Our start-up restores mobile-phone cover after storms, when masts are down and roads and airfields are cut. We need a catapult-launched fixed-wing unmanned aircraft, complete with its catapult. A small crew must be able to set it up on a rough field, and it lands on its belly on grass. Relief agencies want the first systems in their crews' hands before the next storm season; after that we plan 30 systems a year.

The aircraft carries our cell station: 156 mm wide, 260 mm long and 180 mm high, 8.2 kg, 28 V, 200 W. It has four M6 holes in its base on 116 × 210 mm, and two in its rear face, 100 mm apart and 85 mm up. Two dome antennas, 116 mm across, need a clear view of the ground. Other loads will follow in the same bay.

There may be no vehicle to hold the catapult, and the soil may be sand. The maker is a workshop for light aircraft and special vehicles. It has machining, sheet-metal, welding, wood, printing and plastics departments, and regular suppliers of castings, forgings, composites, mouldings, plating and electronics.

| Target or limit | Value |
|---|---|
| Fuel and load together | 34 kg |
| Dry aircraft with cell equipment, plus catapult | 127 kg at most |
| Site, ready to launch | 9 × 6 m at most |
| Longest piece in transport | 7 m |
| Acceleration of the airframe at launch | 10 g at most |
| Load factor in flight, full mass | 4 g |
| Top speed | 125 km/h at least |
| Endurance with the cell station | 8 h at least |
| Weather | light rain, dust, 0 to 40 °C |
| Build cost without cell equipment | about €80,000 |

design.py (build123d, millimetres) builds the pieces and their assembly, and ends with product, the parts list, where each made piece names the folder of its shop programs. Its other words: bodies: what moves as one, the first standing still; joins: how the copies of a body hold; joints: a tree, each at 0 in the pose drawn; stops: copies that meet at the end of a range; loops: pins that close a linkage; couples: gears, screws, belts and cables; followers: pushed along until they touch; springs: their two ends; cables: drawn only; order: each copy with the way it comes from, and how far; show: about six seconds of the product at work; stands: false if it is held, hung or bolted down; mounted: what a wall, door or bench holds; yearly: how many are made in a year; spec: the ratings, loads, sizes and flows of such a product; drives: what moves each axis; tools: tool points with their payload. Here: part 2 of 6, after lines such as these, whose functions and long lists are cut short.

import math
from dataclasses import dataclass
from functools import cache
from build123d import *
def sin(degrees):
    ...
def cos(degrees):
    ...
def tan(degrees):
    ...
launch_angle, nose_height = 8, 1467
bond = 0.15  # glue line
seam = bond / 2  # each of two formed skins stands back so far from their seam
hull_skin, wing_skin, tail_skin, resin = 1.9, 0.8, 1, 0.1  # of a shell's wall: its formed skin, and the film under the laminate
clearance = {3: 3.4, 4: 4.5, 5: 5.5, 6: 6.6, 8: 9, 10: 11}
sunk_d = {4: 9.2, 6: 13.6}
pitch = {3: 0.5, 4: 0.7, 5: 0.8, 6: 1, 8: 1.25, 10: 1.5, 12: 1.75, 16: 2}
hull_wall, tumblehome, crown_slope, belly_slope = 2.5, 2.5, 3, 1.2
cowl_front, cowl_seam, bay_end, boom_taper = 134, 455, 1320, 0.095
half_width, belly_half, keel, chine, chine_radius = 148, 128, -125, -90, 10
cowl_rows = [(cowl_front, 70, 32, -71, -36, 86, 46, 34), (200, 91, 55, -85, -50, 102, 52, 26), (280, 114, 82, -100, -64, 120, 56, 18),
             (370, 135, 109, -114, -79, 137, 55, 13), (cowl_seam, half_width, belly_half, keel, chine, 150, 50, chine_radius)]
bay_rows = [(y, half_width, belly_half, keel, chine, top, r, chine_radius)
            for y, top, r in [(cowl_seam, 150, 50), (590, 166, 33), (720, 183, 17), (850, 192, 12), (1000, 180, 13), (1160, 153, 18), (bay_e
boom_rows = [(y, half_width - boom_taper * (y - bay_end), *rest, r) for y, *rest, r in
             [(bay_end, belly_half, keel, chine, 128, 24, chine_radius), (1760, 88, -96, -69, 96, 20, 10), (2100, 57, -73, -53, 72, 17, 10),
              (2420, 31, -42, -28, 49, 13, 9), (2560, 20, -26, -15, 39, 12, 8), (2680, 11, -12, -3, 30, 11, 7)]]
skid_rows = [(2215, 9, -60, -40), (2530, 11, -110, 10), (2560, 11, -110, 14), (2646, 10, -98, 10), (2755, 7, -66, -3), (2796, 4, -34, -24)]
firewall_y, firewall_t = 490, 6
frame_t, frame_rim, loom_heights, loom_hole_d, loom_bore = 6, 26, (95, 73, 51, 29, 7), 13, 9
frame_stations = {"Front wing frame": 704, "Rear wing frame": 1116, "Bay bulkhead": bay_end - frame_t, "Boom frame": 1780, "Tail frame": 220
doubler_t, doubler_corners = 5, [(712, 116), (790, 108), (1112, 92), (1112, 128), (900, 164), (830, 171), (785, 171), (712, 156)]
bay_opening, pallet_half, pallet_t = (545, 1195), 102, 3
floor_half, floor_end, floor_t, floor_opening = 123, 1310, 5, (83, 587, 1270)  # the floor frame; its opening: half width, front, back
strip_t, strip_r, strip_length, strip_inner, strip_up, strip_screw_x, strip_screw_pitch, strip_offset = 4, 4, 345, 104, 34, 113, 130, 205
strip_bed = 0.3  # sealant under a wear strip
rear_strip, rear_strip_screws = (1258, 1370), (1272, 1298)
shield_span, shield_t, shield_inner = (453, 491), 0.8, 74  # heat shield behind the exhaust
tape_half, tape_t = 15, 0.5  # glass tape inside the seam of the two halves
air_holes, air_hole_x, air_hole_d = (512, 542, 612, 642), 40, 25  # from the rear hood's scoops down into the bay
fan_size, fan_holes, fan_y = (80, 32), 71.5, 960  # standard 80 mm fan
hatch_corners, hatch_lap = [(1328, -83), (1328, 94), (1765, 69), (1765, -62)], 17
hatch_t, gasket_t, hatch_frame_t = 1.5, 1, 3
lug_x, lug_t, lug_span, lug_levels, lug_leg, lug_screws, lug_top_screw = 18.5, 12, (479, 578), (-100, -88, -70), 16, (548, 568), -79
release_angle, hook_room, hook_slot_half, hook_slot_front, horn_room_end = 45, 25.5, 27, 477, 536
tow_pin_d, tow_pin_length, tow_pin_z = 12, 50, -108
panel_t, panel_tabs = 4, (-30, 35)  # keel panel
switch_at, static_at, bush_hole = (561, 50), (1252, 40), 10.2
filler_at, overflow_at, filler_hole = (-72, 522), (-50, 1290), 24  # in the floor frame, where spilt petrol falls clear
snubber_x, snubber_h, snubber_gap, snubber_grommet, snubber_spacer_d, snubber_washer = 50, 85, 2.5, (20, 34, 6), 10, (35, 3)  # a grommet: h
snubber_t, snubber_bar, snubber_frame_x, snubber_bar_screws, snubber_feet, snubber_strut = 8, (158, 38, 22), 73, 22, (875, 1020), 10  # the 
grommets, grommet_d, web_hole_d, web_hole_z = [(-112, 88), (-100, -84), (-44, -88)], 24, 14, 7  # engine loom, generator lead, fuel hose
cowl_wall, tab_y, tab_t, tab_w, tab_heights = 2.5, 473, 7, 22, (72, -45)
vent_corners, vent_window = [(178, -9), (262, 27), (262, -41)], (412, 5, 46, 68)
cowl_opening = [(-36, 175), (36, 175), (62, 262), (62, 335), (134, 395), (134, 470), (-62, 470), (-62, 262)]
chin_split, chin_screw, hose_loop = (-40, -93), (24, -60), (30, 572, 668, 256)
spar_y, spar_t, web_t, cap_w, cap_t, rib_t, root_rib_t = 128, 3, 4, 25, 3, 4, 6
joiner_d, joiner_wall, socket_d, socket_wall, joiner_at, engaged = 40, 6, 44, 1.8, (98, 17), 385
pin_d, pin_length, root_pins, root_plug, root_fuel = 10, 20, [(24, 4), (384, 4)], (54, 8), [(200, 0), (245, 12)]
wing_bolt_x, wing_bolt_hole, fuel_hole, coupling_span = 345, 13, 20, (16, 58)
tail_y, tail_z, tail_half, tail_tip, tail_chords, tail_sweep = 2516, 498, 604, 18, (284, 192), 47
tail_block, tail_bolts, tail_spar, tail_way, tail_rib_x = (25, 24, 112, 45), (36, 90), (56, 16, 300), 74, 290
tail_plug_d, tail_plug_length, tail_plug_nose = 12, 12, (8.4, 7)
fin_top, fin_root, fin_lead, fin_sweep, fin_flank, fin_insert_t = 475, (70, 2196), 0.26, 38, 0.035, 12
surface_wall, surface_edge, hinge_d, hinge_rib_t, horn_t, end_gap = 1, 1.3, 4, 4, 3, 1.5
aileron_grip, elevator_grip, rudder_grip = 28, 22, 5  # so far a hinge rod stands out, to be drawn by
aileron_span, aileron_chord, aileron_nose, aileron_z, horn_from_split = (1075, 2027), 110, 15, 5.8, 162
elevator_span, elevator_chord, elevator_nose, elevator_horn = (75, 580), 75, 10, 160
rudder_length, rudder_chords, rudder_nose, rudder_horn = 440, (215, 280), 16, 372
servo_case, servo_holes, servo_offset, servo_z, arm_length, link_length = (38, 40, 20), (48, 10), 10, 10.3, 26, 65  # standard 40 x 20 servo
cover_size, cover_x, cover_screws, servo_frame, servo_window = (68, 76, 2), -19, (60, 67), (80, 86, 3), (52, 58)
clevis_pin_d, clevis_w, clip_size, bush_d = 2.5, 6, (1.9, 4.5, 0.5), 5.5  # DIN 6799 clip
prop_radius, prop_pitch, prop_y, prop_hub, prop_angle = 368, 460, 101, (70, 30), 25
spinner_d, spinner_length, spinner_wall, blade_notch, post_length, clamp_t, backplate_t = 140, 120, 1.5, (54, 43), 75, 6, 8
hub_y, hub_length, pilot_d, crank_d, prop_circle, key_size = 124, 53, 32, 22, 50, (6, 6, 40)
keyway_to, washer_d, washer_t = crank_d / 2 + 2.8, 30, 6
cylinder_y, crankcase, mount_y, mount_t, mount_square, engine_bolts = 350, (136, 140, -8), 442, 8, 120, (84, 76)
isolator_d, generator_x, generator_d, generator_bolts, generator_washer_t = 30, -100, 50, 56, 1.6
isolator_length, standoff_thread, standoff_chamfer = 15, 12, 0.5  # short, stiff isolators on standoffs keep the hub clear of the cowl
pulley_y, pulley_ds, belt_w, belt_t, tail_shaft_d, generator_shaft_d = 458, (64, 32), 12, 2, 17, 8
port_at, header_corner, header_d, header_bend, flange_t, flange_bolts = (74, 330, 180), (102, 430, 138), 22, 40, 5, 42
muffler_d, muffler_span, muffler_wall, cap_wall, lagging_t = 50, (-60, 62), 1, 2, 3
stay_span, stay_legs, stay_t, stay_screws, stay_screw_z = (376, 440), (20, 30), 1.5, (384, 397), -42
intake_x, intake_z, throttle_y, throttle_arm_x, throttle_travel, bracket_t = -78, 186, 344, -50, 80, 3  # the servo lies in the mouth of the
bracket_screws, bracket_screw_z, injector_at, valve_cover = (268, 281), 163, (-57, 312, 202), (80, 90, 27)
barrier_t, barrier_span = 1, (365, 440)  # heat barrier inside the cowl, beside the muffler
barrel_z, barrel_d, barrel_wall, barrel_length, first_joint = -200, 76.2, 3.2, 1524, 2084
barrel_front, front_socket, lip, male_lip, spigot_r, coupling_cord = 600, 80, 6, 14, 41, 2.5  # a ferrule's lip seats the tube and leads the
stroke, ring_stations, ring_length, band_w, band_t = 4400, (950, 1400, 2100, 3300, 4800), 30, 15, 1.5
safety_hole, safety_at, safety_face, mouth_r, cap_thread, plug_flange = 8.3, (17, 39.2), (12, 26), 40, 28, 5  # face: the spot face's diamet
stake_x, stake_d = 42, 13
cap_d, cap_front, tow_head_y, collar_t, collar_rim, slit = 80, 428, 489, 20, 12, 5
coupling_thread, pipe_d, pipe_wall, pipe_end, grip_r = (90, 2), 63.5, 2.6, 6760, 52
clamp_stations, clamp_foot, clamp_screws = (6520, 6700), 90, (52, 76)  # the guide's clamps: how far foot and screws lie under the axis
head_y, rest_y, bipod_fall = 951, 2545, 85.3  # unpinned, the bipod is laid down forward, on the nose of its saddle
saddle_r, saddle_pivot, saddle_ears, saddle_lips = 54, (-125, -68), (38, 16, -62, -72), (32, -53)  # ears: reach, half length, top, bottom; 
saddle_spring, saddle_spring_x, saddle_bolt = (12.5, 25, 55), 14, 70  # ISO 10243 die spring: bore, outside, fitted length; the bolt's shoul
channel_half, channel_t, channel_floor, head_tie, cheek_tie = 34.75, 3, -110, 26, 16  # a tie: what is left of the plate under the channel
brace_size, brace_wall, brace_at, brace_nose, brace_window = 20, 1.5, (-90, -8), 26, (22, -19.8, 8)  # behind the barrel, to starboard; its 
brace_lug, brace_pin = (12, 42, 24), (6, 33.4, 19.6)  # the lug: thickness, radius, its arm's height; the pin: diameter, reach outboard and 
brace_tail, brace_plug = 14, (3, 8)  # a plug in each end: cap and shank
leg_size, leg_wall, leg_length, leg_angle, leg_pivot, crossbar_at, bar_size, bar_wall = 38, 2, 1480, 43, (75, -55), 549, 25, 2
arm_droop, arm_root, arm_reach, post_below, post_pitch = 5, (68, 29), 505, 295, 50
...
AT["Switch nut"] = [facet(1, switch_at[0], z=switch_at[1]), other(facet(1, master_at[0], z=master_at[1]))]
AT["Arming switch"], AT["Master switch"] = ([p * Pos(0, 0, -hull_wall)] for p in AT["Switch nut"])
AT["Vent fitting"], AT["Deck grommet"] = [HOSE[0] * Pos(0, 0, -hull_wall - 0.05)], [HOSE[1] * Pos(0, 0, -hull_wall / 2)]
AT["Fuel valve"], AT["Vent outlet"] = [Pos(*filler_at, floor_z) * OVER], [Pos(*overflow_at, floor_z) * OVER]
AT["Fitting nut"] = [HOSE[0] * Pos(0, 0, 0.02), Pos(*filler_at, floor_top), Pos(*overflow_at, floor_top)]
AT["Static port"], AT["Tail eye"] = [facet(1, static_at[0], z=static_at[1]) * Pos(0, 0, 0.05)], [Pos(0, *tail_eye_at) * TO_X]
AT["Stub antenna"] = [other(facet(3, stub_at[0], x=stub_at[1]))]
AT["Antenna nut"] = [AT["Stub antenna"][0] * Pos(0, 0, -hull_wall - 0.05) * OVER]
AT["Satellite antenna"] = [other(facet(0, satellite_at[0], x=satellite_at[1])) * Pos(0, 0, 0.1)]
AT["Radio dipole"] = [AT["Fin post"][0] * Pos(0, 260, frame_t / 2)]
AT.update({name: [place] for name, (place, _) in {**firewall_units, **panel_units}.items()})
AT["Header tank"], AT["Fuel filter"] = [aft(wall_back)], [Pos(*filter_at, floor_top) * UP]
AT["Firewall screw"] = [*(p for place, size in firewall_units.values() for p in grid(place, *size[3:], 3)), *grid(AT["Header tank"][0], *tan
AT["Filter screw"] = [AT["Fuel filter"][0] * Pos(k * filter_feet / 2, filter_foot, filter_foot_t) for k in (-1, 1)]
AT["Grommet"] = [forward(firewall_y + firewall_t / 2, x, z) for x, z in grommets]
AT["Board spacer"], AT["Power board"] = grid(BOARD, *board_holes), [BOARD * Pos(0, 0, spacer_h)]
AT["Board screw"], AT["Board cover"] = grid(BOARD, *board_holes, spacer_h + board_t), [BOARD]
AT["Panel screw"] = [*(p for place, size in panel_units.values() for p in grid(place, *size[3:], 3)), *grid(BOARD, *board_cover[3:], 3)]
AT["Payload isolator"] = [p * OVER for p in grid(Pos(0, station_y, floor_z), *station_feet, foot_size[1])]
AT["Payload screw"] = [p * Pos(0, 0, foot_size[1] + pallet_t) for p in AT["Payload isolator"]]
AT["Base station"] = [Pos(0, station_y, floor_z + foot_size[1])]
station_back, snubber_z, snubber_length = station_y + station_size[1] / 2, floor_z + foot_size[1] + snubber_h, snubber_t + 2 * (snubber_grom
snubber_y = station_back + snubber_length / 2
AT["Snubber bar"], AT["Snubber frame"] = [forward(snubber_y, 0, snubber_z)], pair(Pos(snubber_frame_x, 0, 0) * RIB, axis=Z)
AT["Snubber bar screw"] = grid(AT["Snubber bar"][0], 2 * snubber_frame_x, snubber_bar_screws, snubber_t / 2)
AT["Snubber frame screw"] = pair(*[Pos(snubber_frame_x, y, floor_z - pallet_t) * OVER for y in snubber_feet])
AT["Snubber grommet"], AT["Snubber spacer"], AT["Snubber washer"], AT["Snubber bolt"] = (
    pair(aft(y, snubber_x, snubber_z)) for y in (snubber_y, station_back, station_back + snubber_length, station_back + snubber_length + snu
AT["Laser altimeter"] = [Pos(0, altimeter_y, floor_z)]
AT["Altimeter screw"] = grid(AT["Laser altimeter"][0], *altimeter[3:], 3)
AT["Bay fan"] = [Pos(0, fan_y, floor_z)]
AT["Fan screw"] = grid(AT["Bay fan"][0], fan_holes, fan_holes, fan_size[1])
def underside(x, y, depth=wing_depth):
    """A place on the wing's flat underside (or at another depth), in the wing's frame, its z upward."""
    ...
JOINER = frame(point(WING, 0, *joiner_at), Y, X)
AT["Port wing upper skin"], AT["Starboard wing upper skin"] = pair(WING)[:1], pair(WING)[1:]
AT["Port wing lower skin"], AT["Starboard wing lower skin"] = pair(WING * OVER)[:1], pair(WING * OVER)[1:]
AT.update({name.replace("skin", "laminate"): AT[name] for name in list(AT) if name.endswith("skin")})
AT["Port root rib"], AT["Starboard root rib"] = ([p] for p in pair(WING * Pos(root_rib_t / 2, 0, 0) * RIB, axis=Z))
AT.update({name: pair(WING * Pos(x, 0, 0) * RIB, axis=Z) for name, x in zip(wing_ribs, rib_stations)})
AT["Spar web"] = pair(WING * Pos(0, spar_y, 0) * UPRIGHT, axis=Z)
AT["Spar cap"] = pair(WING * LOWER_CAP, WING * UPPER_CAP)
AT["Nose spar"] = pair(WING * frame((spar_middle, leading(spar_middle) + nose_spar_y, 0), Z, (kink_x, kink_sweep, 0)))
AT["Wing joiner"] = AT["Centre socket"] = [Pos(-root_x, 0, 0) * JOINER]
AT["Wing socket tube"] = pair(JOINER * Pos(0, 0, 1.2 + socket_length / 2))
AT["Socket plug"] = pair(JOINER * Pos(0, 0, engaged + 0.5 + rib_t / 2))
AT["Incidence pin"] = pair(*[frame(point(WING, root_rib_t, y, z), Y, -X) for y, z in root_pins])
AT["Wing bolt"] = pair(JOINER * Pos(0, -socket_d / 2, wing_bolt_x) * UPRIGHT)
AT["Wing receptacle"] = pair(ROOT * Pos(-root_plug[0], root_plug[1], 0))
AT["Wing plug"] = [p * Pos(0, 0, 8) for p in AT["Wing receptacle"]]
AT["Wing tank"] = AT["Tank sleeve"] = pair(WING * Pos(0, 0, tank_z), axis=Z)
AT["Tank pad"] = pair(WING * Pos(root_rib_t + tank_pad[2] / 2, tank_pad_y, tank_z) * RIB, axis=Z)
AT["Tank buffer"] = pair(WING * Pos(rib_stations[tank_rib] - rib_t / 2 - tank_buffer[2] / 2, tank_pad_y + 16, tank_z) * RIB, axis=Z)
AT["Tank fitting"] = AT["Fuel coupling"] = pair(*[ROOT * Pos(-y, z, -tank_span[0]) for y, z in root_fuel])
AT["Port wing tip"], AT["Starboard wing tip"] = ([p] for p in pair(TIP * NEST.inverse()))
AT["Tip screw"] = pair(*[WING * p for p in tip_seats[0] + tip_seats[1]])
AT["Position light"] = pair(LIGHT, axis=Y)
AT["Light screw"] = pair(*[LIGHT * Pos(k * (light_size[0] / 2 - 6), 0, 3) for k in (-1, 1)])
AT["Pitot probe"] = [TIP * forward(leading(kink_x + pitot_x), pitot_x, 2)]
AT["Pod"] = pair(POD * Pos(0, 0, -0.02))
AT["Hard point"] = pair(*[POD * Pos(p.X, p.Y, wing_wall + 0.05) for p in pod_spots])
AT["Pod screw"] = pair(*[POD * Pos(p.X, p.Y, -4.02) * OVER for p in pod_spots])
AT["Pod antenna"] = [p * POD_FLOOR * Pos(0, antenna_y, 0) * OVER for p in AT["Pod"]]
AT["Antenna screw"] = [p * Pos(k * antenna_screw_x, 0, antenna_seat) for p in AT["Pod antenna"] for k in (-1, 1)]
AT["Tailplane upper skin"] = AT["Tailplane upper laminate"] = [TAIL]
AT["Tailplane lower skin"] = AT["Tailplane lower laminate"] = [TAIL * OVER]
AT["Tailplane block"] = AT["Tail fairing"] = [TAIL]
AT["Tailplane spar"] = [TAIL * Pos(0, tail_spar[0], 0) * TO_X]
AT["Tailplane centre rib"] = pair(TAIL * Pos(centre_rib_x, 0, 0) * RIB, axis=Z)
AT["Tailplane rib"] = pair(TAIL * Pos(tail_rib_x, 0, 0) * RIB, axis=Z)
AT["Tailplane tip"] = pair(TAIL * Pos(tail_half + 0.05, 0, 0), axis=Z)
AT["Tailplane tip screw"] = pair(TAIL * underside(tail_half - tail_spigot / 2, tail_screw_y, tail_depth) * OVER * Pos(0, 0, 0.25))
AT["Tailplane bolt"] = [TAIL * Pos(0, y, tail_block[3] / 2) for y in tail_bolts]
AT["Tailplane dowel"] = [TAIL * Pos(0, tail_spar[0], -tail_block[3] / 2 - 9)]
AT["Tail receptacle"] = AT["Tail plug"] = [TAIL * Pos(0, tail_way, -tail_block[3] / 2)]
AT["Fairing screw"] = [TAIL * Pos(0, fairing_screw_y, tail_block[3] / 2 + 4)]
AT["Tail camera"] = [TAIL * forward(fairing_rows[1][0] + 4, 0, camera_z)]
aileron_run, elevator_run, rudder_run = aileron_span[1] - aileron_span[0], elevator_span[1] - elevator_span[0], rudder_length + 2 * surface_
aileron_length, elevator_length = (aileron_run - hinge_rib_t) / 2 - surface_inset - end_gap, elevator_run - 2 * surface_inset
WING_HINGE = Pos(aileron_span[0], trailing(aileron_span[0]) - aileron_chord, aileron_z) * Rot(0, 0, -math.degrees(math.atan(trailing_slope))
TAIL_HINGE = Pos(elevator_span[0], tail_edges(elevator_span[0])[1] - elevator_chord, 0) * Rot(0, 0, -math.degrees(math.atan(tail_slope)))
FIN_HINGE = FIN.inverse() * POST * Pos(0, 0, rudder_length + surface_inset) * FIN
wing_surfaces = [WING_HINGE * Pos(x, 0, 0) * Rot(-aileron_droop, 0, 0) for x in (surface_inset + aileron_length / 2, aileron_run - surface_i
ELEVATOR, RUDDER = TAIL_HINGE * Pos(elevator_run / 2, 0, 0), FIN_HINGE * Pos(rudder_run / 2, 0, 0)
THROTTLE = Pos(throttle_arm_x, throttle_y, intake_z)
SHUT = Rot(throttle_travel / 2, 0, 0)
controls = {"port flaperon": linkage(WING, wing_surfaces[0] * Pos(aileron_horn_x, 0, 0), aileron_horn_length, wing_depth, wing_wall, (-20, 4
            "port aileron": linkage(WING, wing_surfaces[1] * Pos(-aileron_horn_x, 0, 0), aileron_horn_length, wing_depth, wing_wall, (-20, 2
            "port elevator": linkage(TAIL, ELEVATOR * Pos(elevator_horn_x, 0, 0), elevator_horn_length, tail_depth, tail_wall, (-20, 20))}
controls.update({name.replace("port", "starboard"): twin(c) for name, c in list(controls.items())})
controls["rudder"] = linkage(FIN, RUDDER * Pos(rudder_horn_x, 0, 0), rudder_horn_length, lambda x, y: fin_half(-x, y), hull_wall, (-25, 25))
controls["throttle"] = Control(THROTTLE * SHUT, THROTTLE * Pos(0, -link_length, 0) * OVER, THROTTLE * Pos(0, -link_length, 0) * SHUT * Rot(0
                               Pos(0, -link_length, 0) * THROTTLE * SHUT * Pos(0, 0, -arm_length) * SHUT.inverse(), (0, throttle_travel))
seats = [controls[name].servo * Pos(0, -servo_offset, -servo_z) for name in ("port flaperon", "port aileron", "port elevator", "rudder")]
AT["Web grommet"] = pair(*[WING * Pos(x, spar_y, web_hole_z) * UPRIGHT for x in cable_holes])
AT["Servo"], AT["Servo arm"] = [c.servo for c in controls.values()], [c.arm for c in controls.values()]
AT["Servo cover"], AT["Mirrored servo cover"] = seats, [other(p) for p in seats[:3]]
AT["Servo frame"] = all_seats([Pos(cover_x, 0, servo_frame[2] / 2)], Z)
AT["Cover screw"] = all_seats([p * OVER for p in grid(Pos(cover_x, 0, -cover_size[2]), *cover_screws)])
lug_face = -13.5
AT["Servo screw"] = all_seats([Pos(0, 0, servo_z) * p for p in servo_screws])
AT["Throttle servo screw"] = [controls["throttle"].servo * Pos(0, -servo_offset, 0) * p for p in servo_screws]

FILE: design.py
AT["Pushrod"] = [c.pushrod * Pos(0, 12.5, 0) * UPRIGHT for c in controls.values()]
AT["Clevis"] = [c.pushrod * p for c in controls.values() for p in (Location(), Pos(0, link_length, 0) * Rot(0, 0, 180))]
AT["Pushrod nut"] = [p * Pos(0, 21, 0) * UPRIGHT.inverse() for p in AT["Clevis"]]
AT["Clevis"][-1] *= OVER  # beside the cylinder head, the pin goes in from outboard
AT["Clevis pin"] = [p * Pos(-clevis_w / 2, 0, 0) * TO_X for p in AT["Clevis"]]
AT["Clevis clip"] = [p * Pos(0, 0, clevis_w + 0.12) * Rot(0, 0, 180) for p in AT["Clevis pin"]]
AT["Aileron upper skin"] = pair(*[WING * p for p in wing_surfaces])
AT["Aileron lower skin A"] = [WING * wing_surfaces[1] * OVER, other(WING * wing_surfaces[0] * OVER)]
AT["Aileron lower skin B"] = [WING * wing_surfaces[0] * OVER, other(WING * wing_surfaces[1] * OVER)]
AT["Elevator upper skin"] = pair(TAIL * ELEVATOR)
AT["Port elevator lower skin"], AT["Starboard elevator lower skin"] = [TAIL * ELEVATOR * OVER], [other(TAIL * ELEVATOR * OVER)]
AT["Rudder port skin"], AT["Rudder starboard skin"] = [FIN * RUDDER], [FIN * RUDDER * OVER]


def ends(place, length, back):
    """Both ends of a surface, so far in, their z outward."""
    return [place * Pos(k * (length / 2 - back), 0, 0) * frame((0, 0, 0), Y, k * X) for k in (-1, 1)]


AT["Aileron rib"] = pair(*[p for s in wing_surfaces for p in ends(WING * s, aileron_length, rib_t / 2)], axis=Z)
AT["Elevator rib"] = pair(*ends(TAIL * ELEVATOR, elevator_length, rib_t / 2), axis=Z)
AT["Rudder top rib"], AT["Rudder bottom rib"] = ([p] for p in ends(FIN * RUDDER, rudder_length, rib_t / 2))
AT["Hinge bush"] = [*pair(*[p for s in wing_surfaces for p in ends(WING * s, aileron_length, 0)], *ends(TAIL * ELEVATOR, elevator_length, 0)), *ends(FIN * RUDDER, rudder_length, 0)]
AT["Aileron horn"] = pair(controls["port flaperon"].hinge * RIB, controls["port aileron"].hinge * RIB, axis=Z)
AT["Elevator horn"], AT["Rudder horn"] = pair(controls["port elevator"].hinge * RIB, axis=Z), [controls["rudder"].hinge * RIB]
wing_hinges, tail_hinges, fin_hinges = (steps(hinge_rib_t / 2, run - hinge_rib_t / 2, n) for run, n in ((aileron_run, 2), (elevator_run, 1), (rudder_run, 1)))
AT["Aileron hinge rib"] = pair(*[WING * WING_HINGE * Pos(x, 0, 0) * RIB for x in wing_hinges], axis=Z)
AT["Elevator hinge rib"] = pair(*[TAIL * TAIL_HINGE * Pos(x, 0, 0) * RIB for x in tail_hinges], axis=Z)
AT["Rudder hinge lug"] = [FIN * FIN_HINGE * Pos(x, 0, 0) * RIB for x in fin_hinges]
AT["Aileron hinge rod"] = pair(WING * WING_HINGE * Pos((aileron_run + aileron_grip) / 2, 0, 0) * TO_X)
AT["Elevator hinge rod"], AT["Rudder hinge rod"] = pair(TAIL * ELEVATOR * TO_X * Pos(0, 0, elevator_grip / 2)), [FIN * RUDDER * TO_X * OVER * Pos(0, 0, rudder_grip / 2)]
AT["Rear web"] = pair(WING * WING_HINGE * forward(-aileron_nose - 3 - web_t / 2), axis=Z)
AT["Tailplane web"] = pair(TAIL * TAIL_HINGE * forward(-elevator_nose - 3 - web_t / 2), axis=Z)

# Engine and propeller
port_way = (Vector(header_corner) - Vector(port_at)).normalized()
PORT = frame(port_at, port_way.cross(Z), port_way)
mount_back, manifold_back, bracket_x = mount_y + mount_t, throttle_y - 22, throttle_arm_x - lug_face + 2.5
prop_face = prop_hub[1] / 2
AT["Engine"] = AT["Valve cover"] = AT["Exhaust header"] = [Location()]
AT["Crankshaft"] = [PROP]
AT["Engine mount"] = [forward(mount_y + mount_t / 2)]
AT["Engine bolt"] = grid(aft(mount_back, 0, crankcase[2]), *engine_bolts)
AT["Engine isolator"] = grid(aft(mount_back), mount_square, mount_square)
AT["Engine standoff"] = [p * Pos(0, 0, isolator_length) for p in AT["Engine isolator"]]
standoff_length = firewall_y - mount_back - isolator_length
AT["Isolator screw"] = grid(aft(wall_back), mount_square, mount_square)
AT["Generator"] = AT["Generator rotor"] = [aft(mount_y, generator_x)]
AT["Generator washer"] = [aft(mount_back, generator_x, k * generator_bolts / 2) for k in (-1, 1)]
AT["Generator screw"] = [p * Pos(0, 0, generator_washer_t) for p in AT["Generator washer"]]
AT["Crank pulley"], AT["Generator pulley"], AT["Belt"] = [aft(pulley_y) * Rot(0, 0, prop_angle - 90)], [aft(pulley_y, generator_x)], [aft(pulley_y + 2.2)]
pulley_screw_z = belt_w + 9.4
AT["Pulley set screw"] = [p * Pos(d / 2 - 0.5 + 6, 0, pulley_screw_z) * TO_X for p, d in ((AT["Crank pulley"][0], tail_shaft_d), (AT["Generator pulley"][0], generator_shaft_d))]
AT["Exhaust flange"] = [PORT * Pos(0, 0, flange_t / 2)]
AT["Exhaust screw"] = [PORT * Pos(k * flange_bolts / 2, 0, flange_t) for k in (-1, 1)]
MUFFLER = Pos(*header_corner[:2], 0)
AT["Muffler shell"], AT["Muffler cap"] = [MUFFLER * Pos(0, 0, sum(muffler_span) / 2)], [MUFFLER * Pos(0, 0, z + k) for z, k in zip(muffler_span, (1, -1))]
AT["Heat sleeve"], AT["Header wrap"] = AT["Muffler shell"], [Location()]
AT["Tailpipe"] = AT["Tailpipe wrap"] = [MUFFLER]
AT["Muffler stay"] = [Pos(crankcase[0] / 2, sum(stay_span) / 2, muffler_span[0] - stay_t) * Rot(0, 0, -90)]
AT["Stay screw"] = [Pos(crankcase[0] / 2 + stay_t, y, stay_screw_z) * TO_X for y in stay_screws]
AT["Throttle body"], AT["Throttle butterfly"], AT["Air filter"] = [aft(manifold_back, intake_x, intake_z)], [THROTTLE * SHUT], [aft(throttle_y + 14, intake_x, intake_z)]
AT["Throttle body screw"] = [aft(manifold_back + 5, intake_x, intake_z + k * 24) for k in (-1, 1)]
AT["Throttle bracket"] = [Pos(bracket_x + bracket_t / 2, throttle_y - link_length - servo_offset, intake_z) * RIB]
AT["Bracket screw"] = [frame((bracket_x, y, bracket_screw_z), Y, -X) for y in bracket_screws]
AT["Spark plug"], AT["Injector"] = [aft(cylinder_y + 52, 0, 190)], [Pos(*injector_at)]
AT["Propeller"], AT["Propeller hub"] = [PROP], [PROP * Pos(0, 0, prop_y - hub_y)]
AT["Backplate"], AT["Clamp plate"] = [PROP * Pos(0, 0, -prop_face)], [PROP * Pos(0, 0, prop_face + clamp_t / 2)]
AT["Propeller screw"] = [PROP * Rot(0, 0, 30 + 60 * k) * Pos(prop_circle / 2, 0, prop_face + clamp_t) for k in range(6)]
pilot_length, crank_shoulder = 15, prop_y - hub_y - hub_length
AT["Hub washer"], AT["Hub bolt"] = [AT["Propeller hub"][0] * Pos(0, 0, pilot_length)], [AT["Propeller hub"][0] * Pos(0, 0, pilot_length + washer_t)]
AT["Hub key"] = [PROP * Pos(crank_d / 2 - 3.5, 0, crank_shoulder + 28) * TO_X]
AT["Spinner post"] = [PROP * Pos(0, 0, prop_face + clamp_t)]
AT["Spinner"] = [PROP * Pos(0, 0, prop_face + clamp_t + post_length) * OVER]
AT["Spinner screw"] = [PROP * Pos(0, 0, prop_face + clamp_t + post_length + spinner_wall)]
AT["Rim screw"] = [PROP * Rot(0, 0, 45 + 90 * k) * Pos(spinner_d / 2 - 0.04, 0, -prop_face - backplate_t / 2) * TO_X for k in range(4)]


# Launcher
def on_barrel(y):
    return aft(y, 0, barrel_z)


joints_y = [first_joint + k * barrel_length for k in range(3)]
plug_y, barrel_bore, seal_at, coupling_groove = tow_head_y + collar_t, barrel_d - 2 * barrel_wall, 32, 5
guide_front = joints_y[-1] - stroke + seal_at
AT["Front barrel"], AT["Barrel"] = [on_barrel(barrel_front)], [on_barrel(y + male_lip) for y in joints_y[:2]]
AT["Female ferrule"] = AT["Male ferrule"] = [on_barrel(y) for y in joints_y[:2]]
AT["Coupling seal"] = [on_barrel(y + coupling_groove) for y in joints_y[:2]]
AT["Rear ferrule"] = AT["Stop collar"] = [on_barrel(joints_y[-1])]
AT["Front ferrule"], AT["End plug"] = [on_barrel(plug_y + plug_flange)], [on_barrel(plug_y)]
AT["Guide tube"], AT["Piston head"], AT["Piston seal"] = [on_barrel(guide_front)], [forward(guide_front, 0, barrel_z)], [on_barrel(guide_front - seal_at)]
AT["Glide ring"] = AT["Piston seal"]
AT["Guide ring"] = [on_barrel(y) for y in ring_stations]
AT["Guide band"] = [p * Pos(0, 0, ring_length / 2 - k) for p, k in zip(AT["Piston head"] + AT["Guide ring"], [2] + [0] * len(ring_stations))]
AT["Nose cap"], AT["Tow head"] = [on_barrel(tow_head_y) * OVER], [forward(tow_head_y + collar_t / 2, 0, barrel_z)]
AT["Tow pin"] = [Pos(-tow_pin_length / 2, tow_pin_y, tow_pin_z) * TO_X]
AT["Safety pin"] = [Pos(0, joints_y[-1] + safety_at[0], barrel_z - safety_at[1]) * TO_X]
HEAD = GROUND * Pos(point(AIR, 0, head_y, barrel_z)) * UPRIGHT  # x to port, y up, z forward
SADDLE, leg_room = HEAD * UPRIGHT.inverse(), leg_size + 0.4  # x to port, y aft, z up
LEG = HEAD * Pos(*leg_pivot, (collar_t + leg_room) / 2) * Rot(0, 0, -leg_angle)
FOOT_PIN = GROUND * Pos(point(AIR * LEG, leg_length) - shoe_drop * Z)
foot_pin_z = point(AIR * FOOT_PIN).Z
crossbar_x, crossbar_z, _ = point(HEAD.inverse() * LEG, crossbar_at)
CROSSBAR = HEAD * Pos(0, crossbar_z, (collar_t + leg_room - leg_size - bar_size) / 2)
ARM = SADDLE * Pos(arm_root[0], (collar_t + bar_size) / 2, arm_root[1]) * Rot(0, arm_droop, 0)
SLEEVE = Pos(point(ARM, arm_reach + bond + sleeve_size / 2)) * Rot(0, arm_droop, 0)
pad_plane = WING * underside(0, pad_y) * Pos(0, 0, -2 * pad_size[2])
post_above = (pad_plane.position - SLEEVE.position).dot(way(pad_plane, Z)) / way(SLEEVE, Z).dot(way(pad_plane, Z))
post_mitre = way(SLEEVE, Z).get_angle(way(pad_plane, Z))
PAD = pad_plane * Pos(point(pad_plane.inverse() * SLEEVE, 0, 0, post_above).X, 0, 0)
rest_top, upright_x = skid_rows[1][2] - 0.1 - rest_plate[2] - barrel_z, sum(upright_span) / 2
REST = Pos(0, rest_y, barrel_z + rest_top)
clamp_at, clamp_half, strap_holes, arm_holes, cheek_t = pipe_d / 2 + collar_rim + 2, 20, (20, 65), (16, 50), 6
AT["Bipod head"], AT["Rest collar"] = [HEAD], [forward(rest_y, 0, barrel_z)]
ROCKER = SADDLE * Pos(0, *saddle_pivot)
AT["Saddle shoe"], AT["Saddle channel"] = [SADDLE], [SADDLE * Pos(0, 0, channel_floor)]
AT["Saddle spring"] = AT["Saddle clinch nut"] = pair(SADDLE * Pos(saddle_spring_x, 0, channel_floor + channel_t))
AT["Saddle screw"] = pair(SADDLE * Pos(saddle_spring_x, 0, channel_floor - head_tie) * OVER)
AT["Saddle bolt"], AT["Saddle nut"] = [ROCKER * Pos(channel_half, 0, 0) * TO_X], [ROCKER * Pos(channel_half - saddle_bolt, 0, 0) * TO_X * OVER]
# The brace passes through the bipod's head, which stands between its stop bolt and its pin
brace_cross = head_y - brace_at[1] * tan(launch_angle)
BRACE = Pos(brace_at[0], brace_cross, barrel_z + brace_at[1])
brace_lug_y = joints_y[-1] + 70 + bond + brace_lug[0] / 2
brace_stop, brace_lock = (BRACE * Pos(0, y / cos(launch_angle), 0) * Rot(launch_angle, 0, 0) * TO_X for y in (collar_t / 2 + 5, -(collar_t + brace_pin[0]) / 2 - 0.4))
AT["Bipod brace"], AT["Brace lug"] = [BRACE], [forward(brace_lug_y, 0, barrel_z)]
brace_end = brace_lug_y - brace_cross + brace_tail
AT["Brace plug"] = [BRACE * forward(-brace_nose), BRACE * aft(brace_end)]
AT["Brace screw"] = [BRACE * Pos(brace_size / 2 - brace_wall, brace_lug_y - brace_cross, 0) * TO_X * OVER]
AT["Brace stop bolt"], AT["Brace nut"] = [brace_stop * Pos(0, 0, brace_size / 2)], [brace_stop * OVER * Pos(0, 0, brace_size / 2)]
AT["Brace pin"] = [brace_lock * OVER * Pos(0, 0, brace_pin[1])]
AT["Rest clamp screw"] = [AT["Rest collar"][0] * Pos(rest_clamp_x, rest_ears[1], 0) * UPRIGHT.inverse()]
AT["Leg"], AT["Leg bush"], AT["Bipod cheek"] = pair(LEG, axis=Z), pair(LEG), [HEAD * Pos(0, 0, collar_t / 2 + leg_room + cheek_t / 2)]
AT["Leg bolt"] = pair(HEAD * Pos(*leg_pivot, collar_t / 2 + leg_room + cheek_t))
AT["Leg shoe"] = pair(FOOT_PIN * Pos(shoe_t / 2, 0, 0) * RIB, axis=Z)
AT["Foot"] = pair(FOOT_PIN * Pos(shoe_t + 0.5, 0, -foot_pin_z) * Rot(0, 0, -90))
AT["Foot bolt"], AT["Foot nut"] = pair(FOOT_PIN * Pos(-0.4, 0, 0) * TO_X * OVER), pair(FOOT_PIN * Pos(9.6, 0, 0) * TO_X)
AT["Crossbar"], AT["Crossbar strap"] = pair(CROSSBAR, axis=Y), [CROSSBAR * Pos(0, 0, (bar_size + cheek_t) / 2)]
AT["Crossbar bolt"], AT["Crossbar nut"] = pair(CROSSBAR * Pos(crossbar_x, 0, bar_size / 2 + leg_size)), pair(CROSSBAR * Pos(crossbar_x, 0, -bar_size / 2) * OVER)
AT["Strap screw"] = pair(*[CROSSBAR * Pos(x, 0, bar_size / 2 - bar_wall) * OVER for x in strap_holes])
AT["Support arm"] = pair(ARM, axis=Z)
AT["Arm screw"] = AT["Arm bush"] = pair(*[ARM * aft(bar_size / 2, x) for x in arm_holes])
AT["Post sleeve"], AT["Wing post"] = pair(SLEEVE), pair(SLEEVE, axis=Y)
AT["Post bolt"], AT["Post nut"] = pair(SLEEVE * forward(-sleeve_size / 2, 0, sleeve_pin)), pair(SLEEVE * aft(sleeve_size / 2, 0, sleeve_pin))
AT["Pad bar"], AT["Wing pad"] = pair(PAD * Pos(0, 0, pad_size[2] / 2)), pair(PAD * Pos(0, 0, 1.5 * pad_size[2]))
AT["Rest plate"], AT["Rest screw"] = [REST * Pos(0, rest_overhang, rest_plate[2] / 2)], pair(REST * Pos(upright_x, 0, rest_plate[2]))
outlet, outlet_boss = point(AIR, 0, receiver_nose, barrel_z), 14
BASE = GROUND * Pos(0, outlet.Y + outlet_boss + receiver_length / 2, base_size[2])
receiver_z = outlet.Z + receiver_lift - base_size[2]
AT["Base plate"], AT["Air receiver"], AT["Base screw"] = [BASE * Pos(0, base_tail, -base_size[2] / 2)], [BASE], grid(BASE, *receiver_feet, foot_flange)

AT["Base web"] = pair(BASE * Pos((base_web_gap + base_web_t) / 2, 0, 0) * RIB, axis=Z)
web_toe, web_chin = Vector(0, base_tail - base_size[1] / 2, 0), point(BASE.inverse(), 0, clamp_stations[0] - 22, barrel_z - clamp_foot - 6)
RAKE = BASE * frame(web_chin, X, X.cross(web_toe - web_chin))  # y down the webs' raking front edge, z inward
AT["Base front"] = [RAKE * Pos(0, base_front[0] / 2 + 50, 8 + base_front[1] / 2)]
AT["Guide clamp"] = [on_barrel(y) for y in clamp_stations]
AT["Clamp screw"] = [p * Pos(clamp_half, -clamp_at, 0) * TO_X for p in AT["Guide clamp"]]
AT["Web screw"] = pair(*[p * Pos(base_web_gap / 2 + base_web_t, below, 0) * TO_X for p in AT["Guide clamp"] for below in clamp_screws])
AT["Stake washer"] = grid(AT["Base plate"][0], *base_stakes, base_size[2] / 2)
AT["Base stake"] = [p * Pos(0, 0, stake_washer[1]) for p in AT["Stake washer"]]
AT["Foot stake"] = [p * Pos(k * stake_x, foot_width - 24, foot_t) for p in AT["Foot"] for k in (-1, 1)]
AT["Rope brake"] = [BASE * Pos(*brake_at, 0)]
AT["Brake screw"] = [AT["Rope brake"][0] * Pos(0, k * brake_screws / 2, foot_flange) for k in (-1, 1)]
AT["Launch valve"] = [on_barrel(pipe_end) * Rot(0, 0, 90)]
receiver_ports = [BASE * Pos(0, y, receiver_z + receiver_d / 2 + 16) for y in (-180, 0, 140)]
AT["Vent valve"], AT["Relief valve"], AT["Pressure gauge"] = ([p] for p in receiver_ports)
AT["Vent handle"] = AT["Vent valve"]


# ---------------------------------------------------------------- features that many pieces share
STANDING = (Align.CENTER, Align.CENTER, Align.MIN)
HANGING = (Align.CENTER, Align.CENTER, Align.MAX)


def mid(t):
    """The plane on which a centred plate is sketched."""
    return Plane.XY.offset(-t / 2)


def on(piece, places):
    """These places, as the first copy of a piece sees them."""
    return [AT[piece][0].inverse() * p for p in places]


def spots(piece, places):
    return [(p.position.X, p.position.Y) for p in on(piece, places)]


def port(name):
    return AT[name][:len(AT[name]) // 2]


def named_places(name, *numbers):
    return [AT[name][k - 1] for k in numbers]


def drill(places, d, depth):
    with Locations(*places):
        Hole(d / 2, depth)


def blind(places, d, depth):
    """Holes that end in the drill's point."""
    drill(places, d, depth)
    with Locations(*places):
        add(Solid.make_cone(0, d / 2, 0.3 * d, Plane((0, 0, -depth - 0.3 * d))), mode=Mode.SUBTRACT)


def tap(places, d, depth):
    """Blind tapped holes, drilled three pitches deeper than their thread."""
    drill(places, d, depth)
    blind(places, round(d - pitch[d], 1), depth + 3 * pitch[d])


def countersink(places, d):
    head = sunk_d[d]
    with Locations(*places):
        add(Solid.make_cone(0, head / 2 + 1, head / 2 + 1, Plane((0, 0, -head / 2))), mode=Mode.SUBTRACT)
    drill(places, clearance[d], 12)


def cut(*shapes):
    add(shapes, mode=Mode.SUBTRACT)


def turn(profile, radii=0):
    """Revolve an outline of radii and heights about z."""
    revolve(Plane.XZ * patch(profile, radii), Axis.Z)


def tube(d, wall, start, end):
    with BuildPart() as part:
        with BuildSketch(Plane.XY.offset(start)):
            Circle(d / 2)
            Circle(d / 2 - wall, mode=Mode.SUBTRACT)
        extrude(amount=end - start)
    return part.part


def square_tube(size, wall, plane, start, end):
    return prism(Face(rounded(box_corners(-size / 2, size / 2, -size / 2, size / 2), wall), [rounded(box_corners(wall - size / 2, size / 2 - wall, wall - size / 2, size / 2 - wall))]), plane, start, end)


def plate(length, width, t, r=0.0):
    with BuildPart() as part:
        with BuildSketch(mid(t)):
            add(patch(box_corners(-length / 2, length / 2, -width / 2, width / 2), r))
        extrude(amount=t)
    return part.part


def mirrored(shape, plane=Plane.YZ):
    with BuildPart() as part:
        add(shape)
        mirror(about=plane, mode=Mode.REPLACE)
    return part.part


def wrap(*circles):
    """The outline of a string drawn anticlockwise round circles (x, y, radius)."""
    circles = [(Vector(x, y), r) for x, y, r in circles]
    normals = [(b - a).normalized().rotate(Axis.Z, -math.degrees(math.acos((p - q) / (b - a).length))) for (a, p), (b, q) in zip(circles, circles[1:] + circles[:1])]
    edges = []
    for (a, p), (b, q), before, n in zip(circles, circles[1:] + circles[:1], normals[-1:] + normals, normals):
        bend = math.degrees(math.atan2(before.cross(n).Z, before.dot(n))) % 360
        edges += [Edge.make_three_point_arc(a + before * p, a + before.rotate(Axis.Z, bend / 2) * p, a + n * p), Edge.make_line(a + n * p, b + n * q)]
    return Face(Wire(edges))


# ---------------------------------------------------------------- standard parts
def socket_screw(d, length, head, tall, key, shape="cap"):
    with BuildPart() as part:
        r, rim = d / 2, head / 2
        crown = {"cap": [(rim, 0), (rim, tall - 0.1 * d), (rim - 0.1 * d, tall)], "button": [(rim, 0), (rim, 0.2 * tall), (0.8 * rim, 0.7 * tall), (0.5 * rim, tall)]}
        top = 0 if shape == "sunk" else tall
        turn([(0, -length), (r, -length), *([(r, -tall), (rim, 0)] if shape == "sunk" else [(r, 0), *crown[shape]]), (0, top)])
        with BuildSketch(Plane.XY.offset(top)):
            RegularPolygon(key / 2, 6, major_radius=False)
        extrude(amount=-0.6 * tall, mode=Mode.SUBTRACT)
    return part.part


@cache
def cap_screw(d, length):  # ISO 4762
    return socket_screw(d, length, {3: 5.5, 4: 7, 5: 8.5, 6: 10, 8: 13, 10: 16}[d], d, {3: 2.5, 4: 3, 5: 4, 6: 5, 8: 6, 10: 8}[d])


@cache
def button_screw(d, length):  # ISO 7380
    return socket_screw(d, length, min(1.9 * d, 10.5), 0.55 * d, {3: 2, 4: 2.5, 5: 3, 6: 4}[d], "button")


@cache
def sunk_screw(d, length):  # ISO 10642
    return socket_screw(d, length, 2.24 * d, 0.62 * d, {4: 2.5, 6: 4}[d], "sunk")


@cache
def tapping_screw(d, length):
    head, tall = {2.9: (5.5, 2.4), 3.5: (6.6, 2.9)}[d]
    with BuildPart() as part:
        turn([(0, -length), (d / 2, 0.8 * d - length), (d / 2, 0), (head / 2, 0), (head / 2, 0.6 * tall), (0.35 * head, tall), (0, tall)])
        with Locations((0, 0, tall)):
            Box(0.55 * head, 0.7, tall, mode=Mode.SUBTRACT)
            Box(0.7, 0.55 * head, tall, mode=Mode.SUBTRACT)
    return part.part


@cache
def nut(d, flats, tall):
    with BuildPart() as part:
        with BuildSketch():
            RegularPolygon(flats / 2, 6, major_radius=False)
            Circle(d / 2, mode=Mode.SUBTRACT)
        extrude(amount=tall)
    return part.part


def dowel(d, length):  # ISO 2338
    with BuildPart() as part:
        Cylinder(d / 2, length, align=STANDING)
        chamfer(part.edges().filter_by(GeomType.CIRCLE), 0.1 * d)
    return part.part


def stud(d, length):
    with BuildPart() as part:
        Cylinder(d / 2, length, align=HANGING)
    return part.part


def shoulder_screw(length):  # ISO 7379, shoulder 8, M6
    with BuildPart() as part:
        add(socket_screw(6, length + 11, 13, 5.5, 4))
        Cylinder(3.99, length, align=HANGING)
    return part.part


def washer(bore, d, t):
    return tube(d, (d - bore) / 2, 0, t)


def o_ring(bore, cord):
    with BuildPart() as part:
        Torus((bore + cord) / 2, cord / 2)
    return part.part


def hex_spacer(d, flats, length, stud_length, depth):
    with BuildPart() as part:
        with BuildSketch():
            RegularPolygon(flats / 2, 6, major_radius=False)
        extrude(amount=length)
        Cylinder(d / 2, stud_length, align=HANGING)
        drill([Pos(0, 0, length)], d, depth)
    return part.part


def isolator(d, length, thread, stud_length, two_studs=False):
    """A rubber bobbin with a stud at z = 0, and a tapped hole or a second stud at its far end."""
    with BuildPart() as part:
        turn([(0, -stud_length), (thread / 2, -stud_length), (thread / 2, 0), (d / 2, 0), (d / 2, 2), (0.42 * d, length / 2), (d / 2, length - 2), (d / 2, length), (0, length)])
        if two_studs:
            with Locations((0, 0, length)):
                Cylinder(thread / 2, stud_length, align=STANDING)
        else:
            drill([Pos(0, 0, length)], thread, 1.5 * thread)
    return part.part


# ---------------------------------------------------------------- fuselage
lip_share = 0.8  # a fixed skin ends this share of a surface's nose radius ahead of the hinge
TRIM = POST * Pos(0, -lip_share * rudder_nose, 0)
opening_corners, opening_r, hatch_r, bay_r, gap_r = shrunk(hatch_corners, hatch_lap), 12, 10, 8, 3.2
belly_openings = [box_corners(-20, pallet_half, *bay_opening), box_corners(-20, hook_slot_half, hook_slot_front, bay_opening[0] + 20)]


def cover_opening(seat):
    """The room that a servo cover takes in a skin."""
    length, width = (v / 2 + 0.3 for v in cover_size[:2])
    return prism(patch(box_corners(cover_x - length, cover_x + length, -width, width), 5.3), Plane(seat), -6, 3)


def side_windows():
    """What the router cuts from the side of each half: the hatch, and the ways for the joiner and the wing's plug."""
    rounds = [rod(point(p, 0, 0, 0) - 12 * X, point(p, 0, 0, 0) + 12 * X, d) for p, d in ((JOINER, joiner_d + 2), (AT["Wing receptacle"][0], 26))]
    return [prism(patch(opening_corners, opening_r), Plane.YZ, 60, 2 * half_width), *rounds]


@cache
def fuselage_shell(outer, inner):
    """The layer of the port half between two depths under its outside."""
    with BuildPart() as part:
        add([hull(bay_rows, outer, 12, count=24), boom(outer)])
        split(bisect_by=Plane.YZ.offset(seam))
        cut(hull(bay_rows, inner, 12, before=4, count=24), boom(inner, above=25))
        cut(TRIM * block(-50, 50, 0, 200, -200, 600))
        cut(*side_windows(), *[prism(patch(corners, bay_r), Plane.XY, keel - 5, keel + 15) for corners in belly_openings])
        for name, d in (("Incidence pin", pin_d + 1), ("Tank fitting", fuel_hole)):
            drill([p * Pos(0, 0, 12) for p in port(name)], d, 12)
        for name, d in (("Hatch screw", 3), ("Strip screw", 4), ("Rear strip screw", 4), ("Cowl screw", 4), ("Chin screw", 4), ("Hood screw", 4)):
            drill(port(name), clearance[d], 10)
        drill([facet(0, y, x=air_hole_x) for y in air_holes], air_hole_d, 6)
    return part.part


def port_half(*layer):
    with BuildPart() as part:
        add(fuselage_shell(*layer))
        drill(AT["Arming switch"] + AT["Vent fitting"], bush_hole, 5)
        drill(AT["Deck grommet"], web_hole_d, 5)
        drill(AT["Static port"], clearance[6], 5)
    return part.part


def starboard_half(*layer):
    with BuildPart() as part:
        add(fuselage_shell(*layer))
        mirror(about=Plane.YZ, mode=Mode.REPLACE)
        cut(cover_opening(seats[3]))
        drill(AT["Stub antenna"] + AT["Satellite antenna"], 8.2, 5)
        drill(AT["Master switch"], bush_hole, 5)
        drill(AT["Fuel valve"] + AT["Vent outlet"], filler_hole, 8)
    return part.part


def make_fuselage_port_half():
    return port_half(0, hull_skin)


def make_fuselage_starboard_half():
    return starboard_half(0, hull_skin)


def make_fuselage_port_laminate():
    return port_half(hull_skin + resin, hull_wall)


def make_fuselage_starboard_laminate():
    return starboard_half(hull_skin + resin, hull_wall)


def frame_outline(start, end, taped=()):
    """The inside of the skin at the smaller end of a length of fuselage, notched for the tape on the deck's (0) or the keel's (4) seam."""
    r = min(hull_row(start), hull_row(end), key=lambda r: r[5])
    notches = [Pos(0, hull_corners(r, hull_wall)[k].Y) * Rectangle(2 * tape_half + 1, 2 * tape_t + 2.6) for k in taped]
    return Face(hull_section(r, hull_wall + bond)) - notches if notches else Face(hull_section(r, hull_wall + bond))


def seam_tape(rows, k, start, end, stations):
    """A band of wet glass tape across the seam, inside the deck (0) or the keel (4)."""
    def section(y):
        lines = []
        for wall in (hull_wall + 0.1, hull_wall + 0.1 + tape_t):
            corners = hull_corners(row(rows, y), wall)
            ridge, slope = corners[k], corners[abs(k - 1)] - corners[k]
            lines.append([(x, ridge.Y + (abs(x) - ridge.X) * slope.Y / slope.X) for x in (-tape_half, 0, tape_half)])
        return across(y) * rounded(lines[0] + lines[1][::-1])
    with BuildPart() as part:
        add(Solid.make_loft([section(y) for y in stations]))
        add(block(-2 * tape_half, 2 * tape_half, start, end, 2 * keel, fin_top), mode=Mode.INTERSECT)
    return part.part


def make_deck_tape():
    return seam_tape(bay_rows, 0, wall_back + 1, frame_stations["Bay bulkhead"] - 1, steps(cowl_seam - 4, bay_end, 24))


def make_boom_tape():
    return seam_tape(boom_rows, 0, bay_end + 1, frame_stations["Tail frame"] - 30, steps(bay_end, boom_rows[-1][0], 30))


def make_keel_tape():
    return seam_tape(boom_rows, 4, bay_end + 1, frame_stations["Tail frame"] - 1, steps(bay_end, boom_rows[-1][0], 30))


def make_firewall():
    with BuildPart() as part:
        with BuildSketch(mid(firewall_t)):
            add(frame_outline(firewall_y, wall_back))
            with Locations(*grommets):
                Circle(grommet_d / 2, mode=Mode.SUBTRACT)
            add(patch(box_corners(-hook_room, hook_room, 2 * keel, lug_levels[1] + 0.5), 1), mode=Mode.SUBTRACT)
        extrude(amount=firewall_t)
        drill(on("Firewall", AT["Firewall screw"]), 4, 10)
        drill(on("Firewall", AT["Isolator screw"]), 7, 10)
        countersink(on("Firewall", named_places("Lug screw", 1, 4)), 6)
    return part.part

def wing_frame(name):
    """An arch, open over the bay."""
    y = frame_stations[name]
    with BuildPart() as part:
        with BuildSketch(mid(frame_t)):
            add(frame_outline(y, y + frame_t, [0]))
            inner = [tuple(p)[:2] for p in hull_corners(hull_row(y), hull_wall + frame_rim)[:3]]
            add(patch([(inner[2][0], 2 * keel), *inner[::-1], *[(-x, z) for x, z in inner[1:]], (-inner[2][0], 2 * keel)], [0, 0, 20, 0, 20, 0, 0]), mode=Mode.SUBTRACT)
            add(patch(box_corners(-200, 200, 2 * keel, chine - 10)), mode=Mode.SUBTRACT)
            with Locations(*[(k * loom_x(y, z), z) for k in (-1, 1) for z in loom_heights]):
                Circle(loom_hole_d / 2, mode=Mode.SUBTRACT)
        extrude(amount=frame_t)
    return part.part


def make_front_wing_frame():
    return wing_frame("Front wing frame")


def make_rear_wing_frame():
    """Of aluminium: in the shot the wings swing aft, and their roots press on this frame from both sides."""
    return wing_frame("Rear wing frame")


def panel_frame(name, taped=()):
    """A frame with a window each side of the post that takes the keel panel's tabs."""
    y = frame_stations[name]
    _, width, _, _, low, top = hull_row(y + frame_t)[:6]
    with BuildPart() as part:
        with BuildSketch(mid(frame_t)):
            add(frame_outline(y, y + frame_t, taped))
            for k in (-1, 1):
                add(patch(box_corners(k * 12, k * (width - 18), low, top - 24), 14), mode=Mode.SUBTRACT)
            with Locations(*[(0, z) for z in panel_tabs]):
                Rectangle(panel_t + 0.3, 20.2, mode=Mode.SUBTRACT)
        extrude(amount=frame_t)
    return part.part


def make_bay_bulkhead():
    return panel_frame("Bay bulkhead")


def make_boom_frame():
    return panel_frame("Boom frame", [0, 4])


def make_tail_frame():
    y = frame_stations["Tail frame"]
    with BuildPart() as part:
        with BuildSketch(mid(frame_t)):
            add(frame_outline(y, y + frame_t))
            RectangleRounded(76, 84, 18, mode=Mode.SUBTRACT)
        extrude(amount=frame_t)
    return part.part


def make_fin_post():
    back = rudder_nose + 3
    half, level = rudder_nose + fin_flank * back - hull_wall - bond, point(AT["Fin post"][0]).Z
    with BuildPart() as part:
        with BuildSketch(mid(frame_t)):
            with Locations((0, -level)):
                add(Face(hull_section(hull_row(hinge_station(40) - back), hull_wall + 0.7)))
            add(patch(box_corners(-half, half, 0, fin_top - level)))
            with Locations(*spots("Fin post", AT["Rudder hinge lug"])):
                Rectangle(8.2, hinge_rib_t + 0.3, mode=Mode.SUBTRACT)
        extrude(amount=frame_t)
    return part.part


def make_fin_insert():
    top = fin_top + 0.5
    foil = fin_foil(top, hull_wall + 0.1), 1
    with BuildPart() as part:
        with BuildSketch(mid(fin_insert_t)):
            add(Face(foil_outline(foil, foil)))
            add(patch(box_corners(hinge_station(top - fin_insert_t) - rudder_nose - 3 - frame_t - 0.2, 3000, -50, 50)), mode=Mode.SUBTRACT)
        extrude(amount=fin_insert_t)
        for y, d in ((tail_bolts[0], 6), (tail_bolts[1], 6), (tail_spar[0], 5.05), (tail_way, tail_plug_d)):
            drill([Pos(tail_y + y, 0)], d, fin_insert_t)
    return part.part


def make_keel_panel():
    front, back = bay_end + 0.1, frame_stations["Boom frame"] - 0.1
    with BuildPart() as part:
        with BuildSketch(mid(panel_t)):
            add(patch([(front, -62), (back, -48), (back, 54), (front, 70)]))
            for z in panel_tabs:
                add(patch(box_corners(front - frame_t, back + frame_t, z - 10, z + 10)))
            with Locations((1547, 3)):
                SlotOverall(70, 22, rotation=90, mode=Mode.SUBTRACT)
            for name, size in (("Radio", (80, 90)), ("Autopilot", (70, 78))):
                with Locations(*spots("Keel panel", AT[name])):
                    RectangleRounded(*size, 10, mode=Mode.SUBTRACT)
        extrude(amount=panel_t)
        drill(on("Keel panel", AT["Panel screw"] + AT["Board spacer"]), 3, 8)
    return part.part


def make_root_doubler():
    home = AT["Root doubler"][0]
    with BuildPart() as part:
        with BuildSketch(mid(doubler_t)):
            add(patch([seen_from_side(home, y, z) for y, z in doubler_corners], 6))
            for places, d in (([JOINER], socket_d + 0.4), (port("Wing receptacle"), 26), (port("Tank fitting"), fuel_hole)):
                with Locations(*[seen_from_side(home, p.position.Y, p.position.Z) for p in places] if d > 30 else spots("Root doubler", places)):
                    Circle(d / 2, mode=Mode.SUBTRACT)
            with Locations(*[seen_from_side(home, p.position.Y, p.position.Z) for p in port("Incidence pin")]):
                Circle(pin_d / 2 + 0.2, mode=Mode.SUBTRACT)
        extrude(amount=doubler_t)
    return part.part


def make_floor_frame():
    """It takes the pull of the hooks, 6.9 kN, into the whole length of the belly, and carries pallet and wear strips."""
    half, front, back = floor_opening
    with BuildPart() as part:
        with BuildSketch(mid(floor_t)):
            add(patch(box_corners(-floor_half, floor_half, wall_back + 0.1, floor_end), 2))
            add(patch(box_corners(-half, half, front, back), 10), mode=Mode.SUBTRACT)
            add(patch(box_corners(-hook_room, hook_room, firewall_y - 10, horn_room_end), 3), mode=Mode.SUBTRACT)
            with Locations(filler_at, overflow_at):
                Circle(bush_hole / 2, mode=Mode.SUBTRACT)
        extrude(amount=floor_t)
        drill(on("Floor frame", AT["Pallet screw"]), 5, 12)
        drill(on("Floor frame", AT["Strip screw"] + AT["Rear strip screw"] + AT["Filter screw"]), 4, 16)
        countersink(on("Floor frame", named_places("Lug screw", 2, 3, 5, 6)), 6)
    return part.part


def make_pallet():
    with BuildPart() as part:
        with BuildSketch(mid(pallet_t)):
            RectangleRounded(2 * pallet_half - 1.4, bay_opening[1] - bay_opening[0] - 1.4, bay_r)
            with Locations(*spots("Pallet", AT["Laser altimeter"])):
                Circle(14, mode=Mode.SUBTRACT)
            # The bay's air, with any petrol vapour or water, leaves through these slots under the fan
            for x in range(-30, 31, 12):
                with Locations((x, fan_y - bay_middle)):
                    SlotOverall(2 * round(math.sqrt((fan_size[0] / 2 - 2) ** 2 - x ** 2)), 9, rotation=90, mode=Mode.SUBTRACT)
        extrude(amount=pallet_t)
        drill(on("Pallet", AT["Fan screw"]), 4, fan_size[1] + 8)
        for name, d in (("Snubber frame screw", 4), ("Pallet screw", 5), ("Payload screw", 6)):
            drill(on("Pallet", AT[name]), clearance[d], 8)
        drill(on("Pallet", AT["Altimeter screw"]), 3, 8)
    return part.part


def make_snubber_bar():
    (length, tall, waist), shoulder = snubber_bar, snubber_x - snubber_grommet[1] / 2
    quarter = [(shoulder - 14, waist / 2), (shoulder, tall / 2), (length / 2, tall / 2)]
    half = quarter + [(x, -z) for x, z in quarter[::-1]]
    with BuildPart() as part:
        with BuildSketch(mid(snubber_t)):
            add(patch(half + [(-x, -z) for x, z in half], [10, 10, 3, 3, 10, 10] * 2))
        extrude(amount=snubber_t)
        drill(on("Snubber bar", AT["Snubber grommet"]), snubber_grommet[0], snubber_t)
        drill(on("Snubber bar", AT["Snubber bar screw"]), clearance[4], snubber_t + 1)
    return part.part


def make_snubber_frame():
    """A post behind the snubber bar and a raking strut; each stands on the pallet beside one of the pallet's screws."""
    front, top, (fore, rear), sole = snubber_y + snubber_t / 2, snubber_z + snubber_bar[1] / 2, snubber_feet, floor_z + 18
    with BuildPart() as part:
        with BuildSketch(mid(snubber_t)):
            add(patch([(front, floor_z), (fore + 9, floor_z), (fore + 9, sole), (front + snubber_strut, sole + 14), (front + snubber_strut, snubber_z - 26),
                       (front + 26, snubber_z - 12), (rear - 14, floor_z + 8), (rear - 14, floor_z), (rear + 9, floor_z), (rear + 9, sole), (rear - 8, sole),
                       (front + 30, snubber_z - 2), (front + 18, top), (front, top)], [1, 1, 6, 10, 6, 8, 4, 1, 1, 4, 6, 10, 4, 1]))
        extrude(amount=snubber_t)
        tap([p * Pos(0, 0, -snubber_t) for p in on("Snubber frame", AT["Snubber bar screw"][2:])], 4, 10)
        tap([p * Pos(0, 0, -pallet_t) for p in on("Snubber frame", port("Snubber frame screw"))], 4, 11)
    return part.part


def strip_bend(inner=strip_inner):
    """From a strip's inner edge to the belly's corner, and the angle at which the chine rises there."""
    knuckle, edge = hull_corners(hull_row(bay_middle))[2:4]
    return (belly_half - inner) / cos(belly_slope) + strip_bed / 2, math.degrees(math.atan2((knuckle - edge).Y, (knuckle - edge).X)) - belly_slope


def corner_strip(length, t, inner=strip_inner, screws=()):
    """A sheet bent round the belly's corner."""
    flat, angle = strip_bend(inner)
    line = [(0, 0), (-flat, 0), (-flat - strip_up * cos(angle), -strip_up * sin(angle))]
    with BuildPart() as part:
        with BuildSketch(Plane.XZ):
            add(patch(line + [tuple(p)[:2] for p in inset(line, t)[::-1]], [0, strip_r, 0, 0, strip_r + t, 0]))
        extrude(amount=length / 2, both=True)
        if screws:
            countersink(screws, 4)
    return part.part


def make_wear_strip():
    return corner_strip(strip_length, strip_t, screws=on("Wear strip", AT["Strip screw"][:3]))


@cache
def make_port_rear_strip():
    return corner_strip(rear_strip[1] - rear_strip[0], strip_t, screws=on("Port rear strip", port("Rear strip screw")))


def make_starboard_rear_strip():
    return mirrored(make_port_rear_strip(), Plane.XZ)


def make_heat_shield():
    return corner_strip(shield_span[1] - shield_span[0], shield_t, shield_inner)


def hatch_plate(t, window, hole):
    with BuildPart() as part:
        with BuildSketch(mid(t)):
            add(patch([seen_from_side(HATCH, *p) for p in hatch_corners], hatch_r))
            if window:
                add(patch([seen_from_side(HATCH, *p) for p in opening_corners], opening_r), mode=Mode.SUBTRACT)
        extrude(amount=t)
        drill(on("Hatch", port("Hatch screw")), hole, 8)
    return part.part


def make_hatch_frame():
    return hatch_plate(hatch_frame_t, True, 3)


def make_hatch_gasket():
    return hatch_plate(gasket_t, True, clearance[3])


def make_hatch():
    return hatch_plate(hatch_t, False, clearance[3])


def make_launch_lug():
    """A hook flush with the belly. Its tail is screwed on the floor frame, and its leg pushes the firewall with the engine."""
    (front, back), (tail, neck, top), under = lug_span, lug_levels, keel + 1
    heel, leg = horn_room_end - 4, wall_back + lug_leg
    with BuildPart() as part:
        with BuildSketch(mid(lug_t)):
            add(patch([(front, under), (heel, under), (heel, floor_top), (back, floor_top), (back, tail), (horn_room_end, tail), (leg, neck), (leg, top), (wall_back, top), (wall_back, neck), (front, neck)],
                      [3, 2, 1, 0, 3, 10, 6, 3, 0, 0, 6]))
            with Locations(Pos(tow_pin_y, tow_pin_z) * Rot(0, 0, -release_angle) * Pos(30.3, 0)):
                SlotCenterToCenter(60, tow_pin_d + 0.6, mode=Mode.SUBTRACT)
        extrude(amount=lug_t)
        drill(on("Launch lug", port("Lug screw")), 6, firewall_t + lug_leg + 1)
    return part.part


# ---------------------------------------------------------------- cowl, hoods and ventral skid
def below_split(lift):
    """What lies under the seam between cowl and chin, behind the cowl's front wall."""
    front = cowl_front + 3 - lift
    return prism(patch([(front, chin_split[0] + lift), (cowl_seam + 1, chin_split[1] + lift), (cowl_seam + 1, 2 * keel), (front, 2 * keel)]), Plane.YZ, -200, 200)


@cache
def nose_shell():
    with BuildPart() as part:
        add(hull(cowl_rows, after=-0.3, count=6))
        cut(hull(cowl_rows, cowl_wall, before=-3, after=4, count=6))
    return part.part


def tabs(places):
    """Tongues that reach inside the fuselage's skin and take a screw each."""
    with Locations(*[p * Pos(0, -9.5, -hull_wall - 0.2) for p in places]):
        Box(tab_w, 45, tab_t, align=HANGING)
    drill(places, 2.8, 12)


def cowl_openings():
    y, z, length, tall = vent_window
    vents = patch(vent_corners, 10), patch(box_corners(y - length / 2, y + length / 2, z - tall / 2, z + tall / 2), 4)
    return [prism(patch(cowl_opening, 8), Plane.XY, 60, 200), *[prism(outline, Plane.YZ, -200, 200) for outline in vents]]


def make_cowl():
    with BuildPart() as part:
        add(nose_shell())
        cut(below_split(0.1), rod((0, cowl_front - 1, 0), (0, cowl_front + 4, 0), 84), *cowl_openings())
        tabs(AT["Cowl screw"])
        drill(AT["Nose screw"], 4, 4)
    return part.part


def make_heat_barrier():
    with BuildPart() as part:
        add(hull(cowl_rows, cowl_wall + 0.1, before=-3, after=4, count=6))
        add(block(0, 2 * half_width, *barrier_span, stay_screw_z - 18, 58), mode=Mode.INTERSECT)
        cut(hull(cowl_rows, cowl_wall + 0.1 + barrier_t, before=-3, after=4, count=6), *cowl_openings())
    return part.part
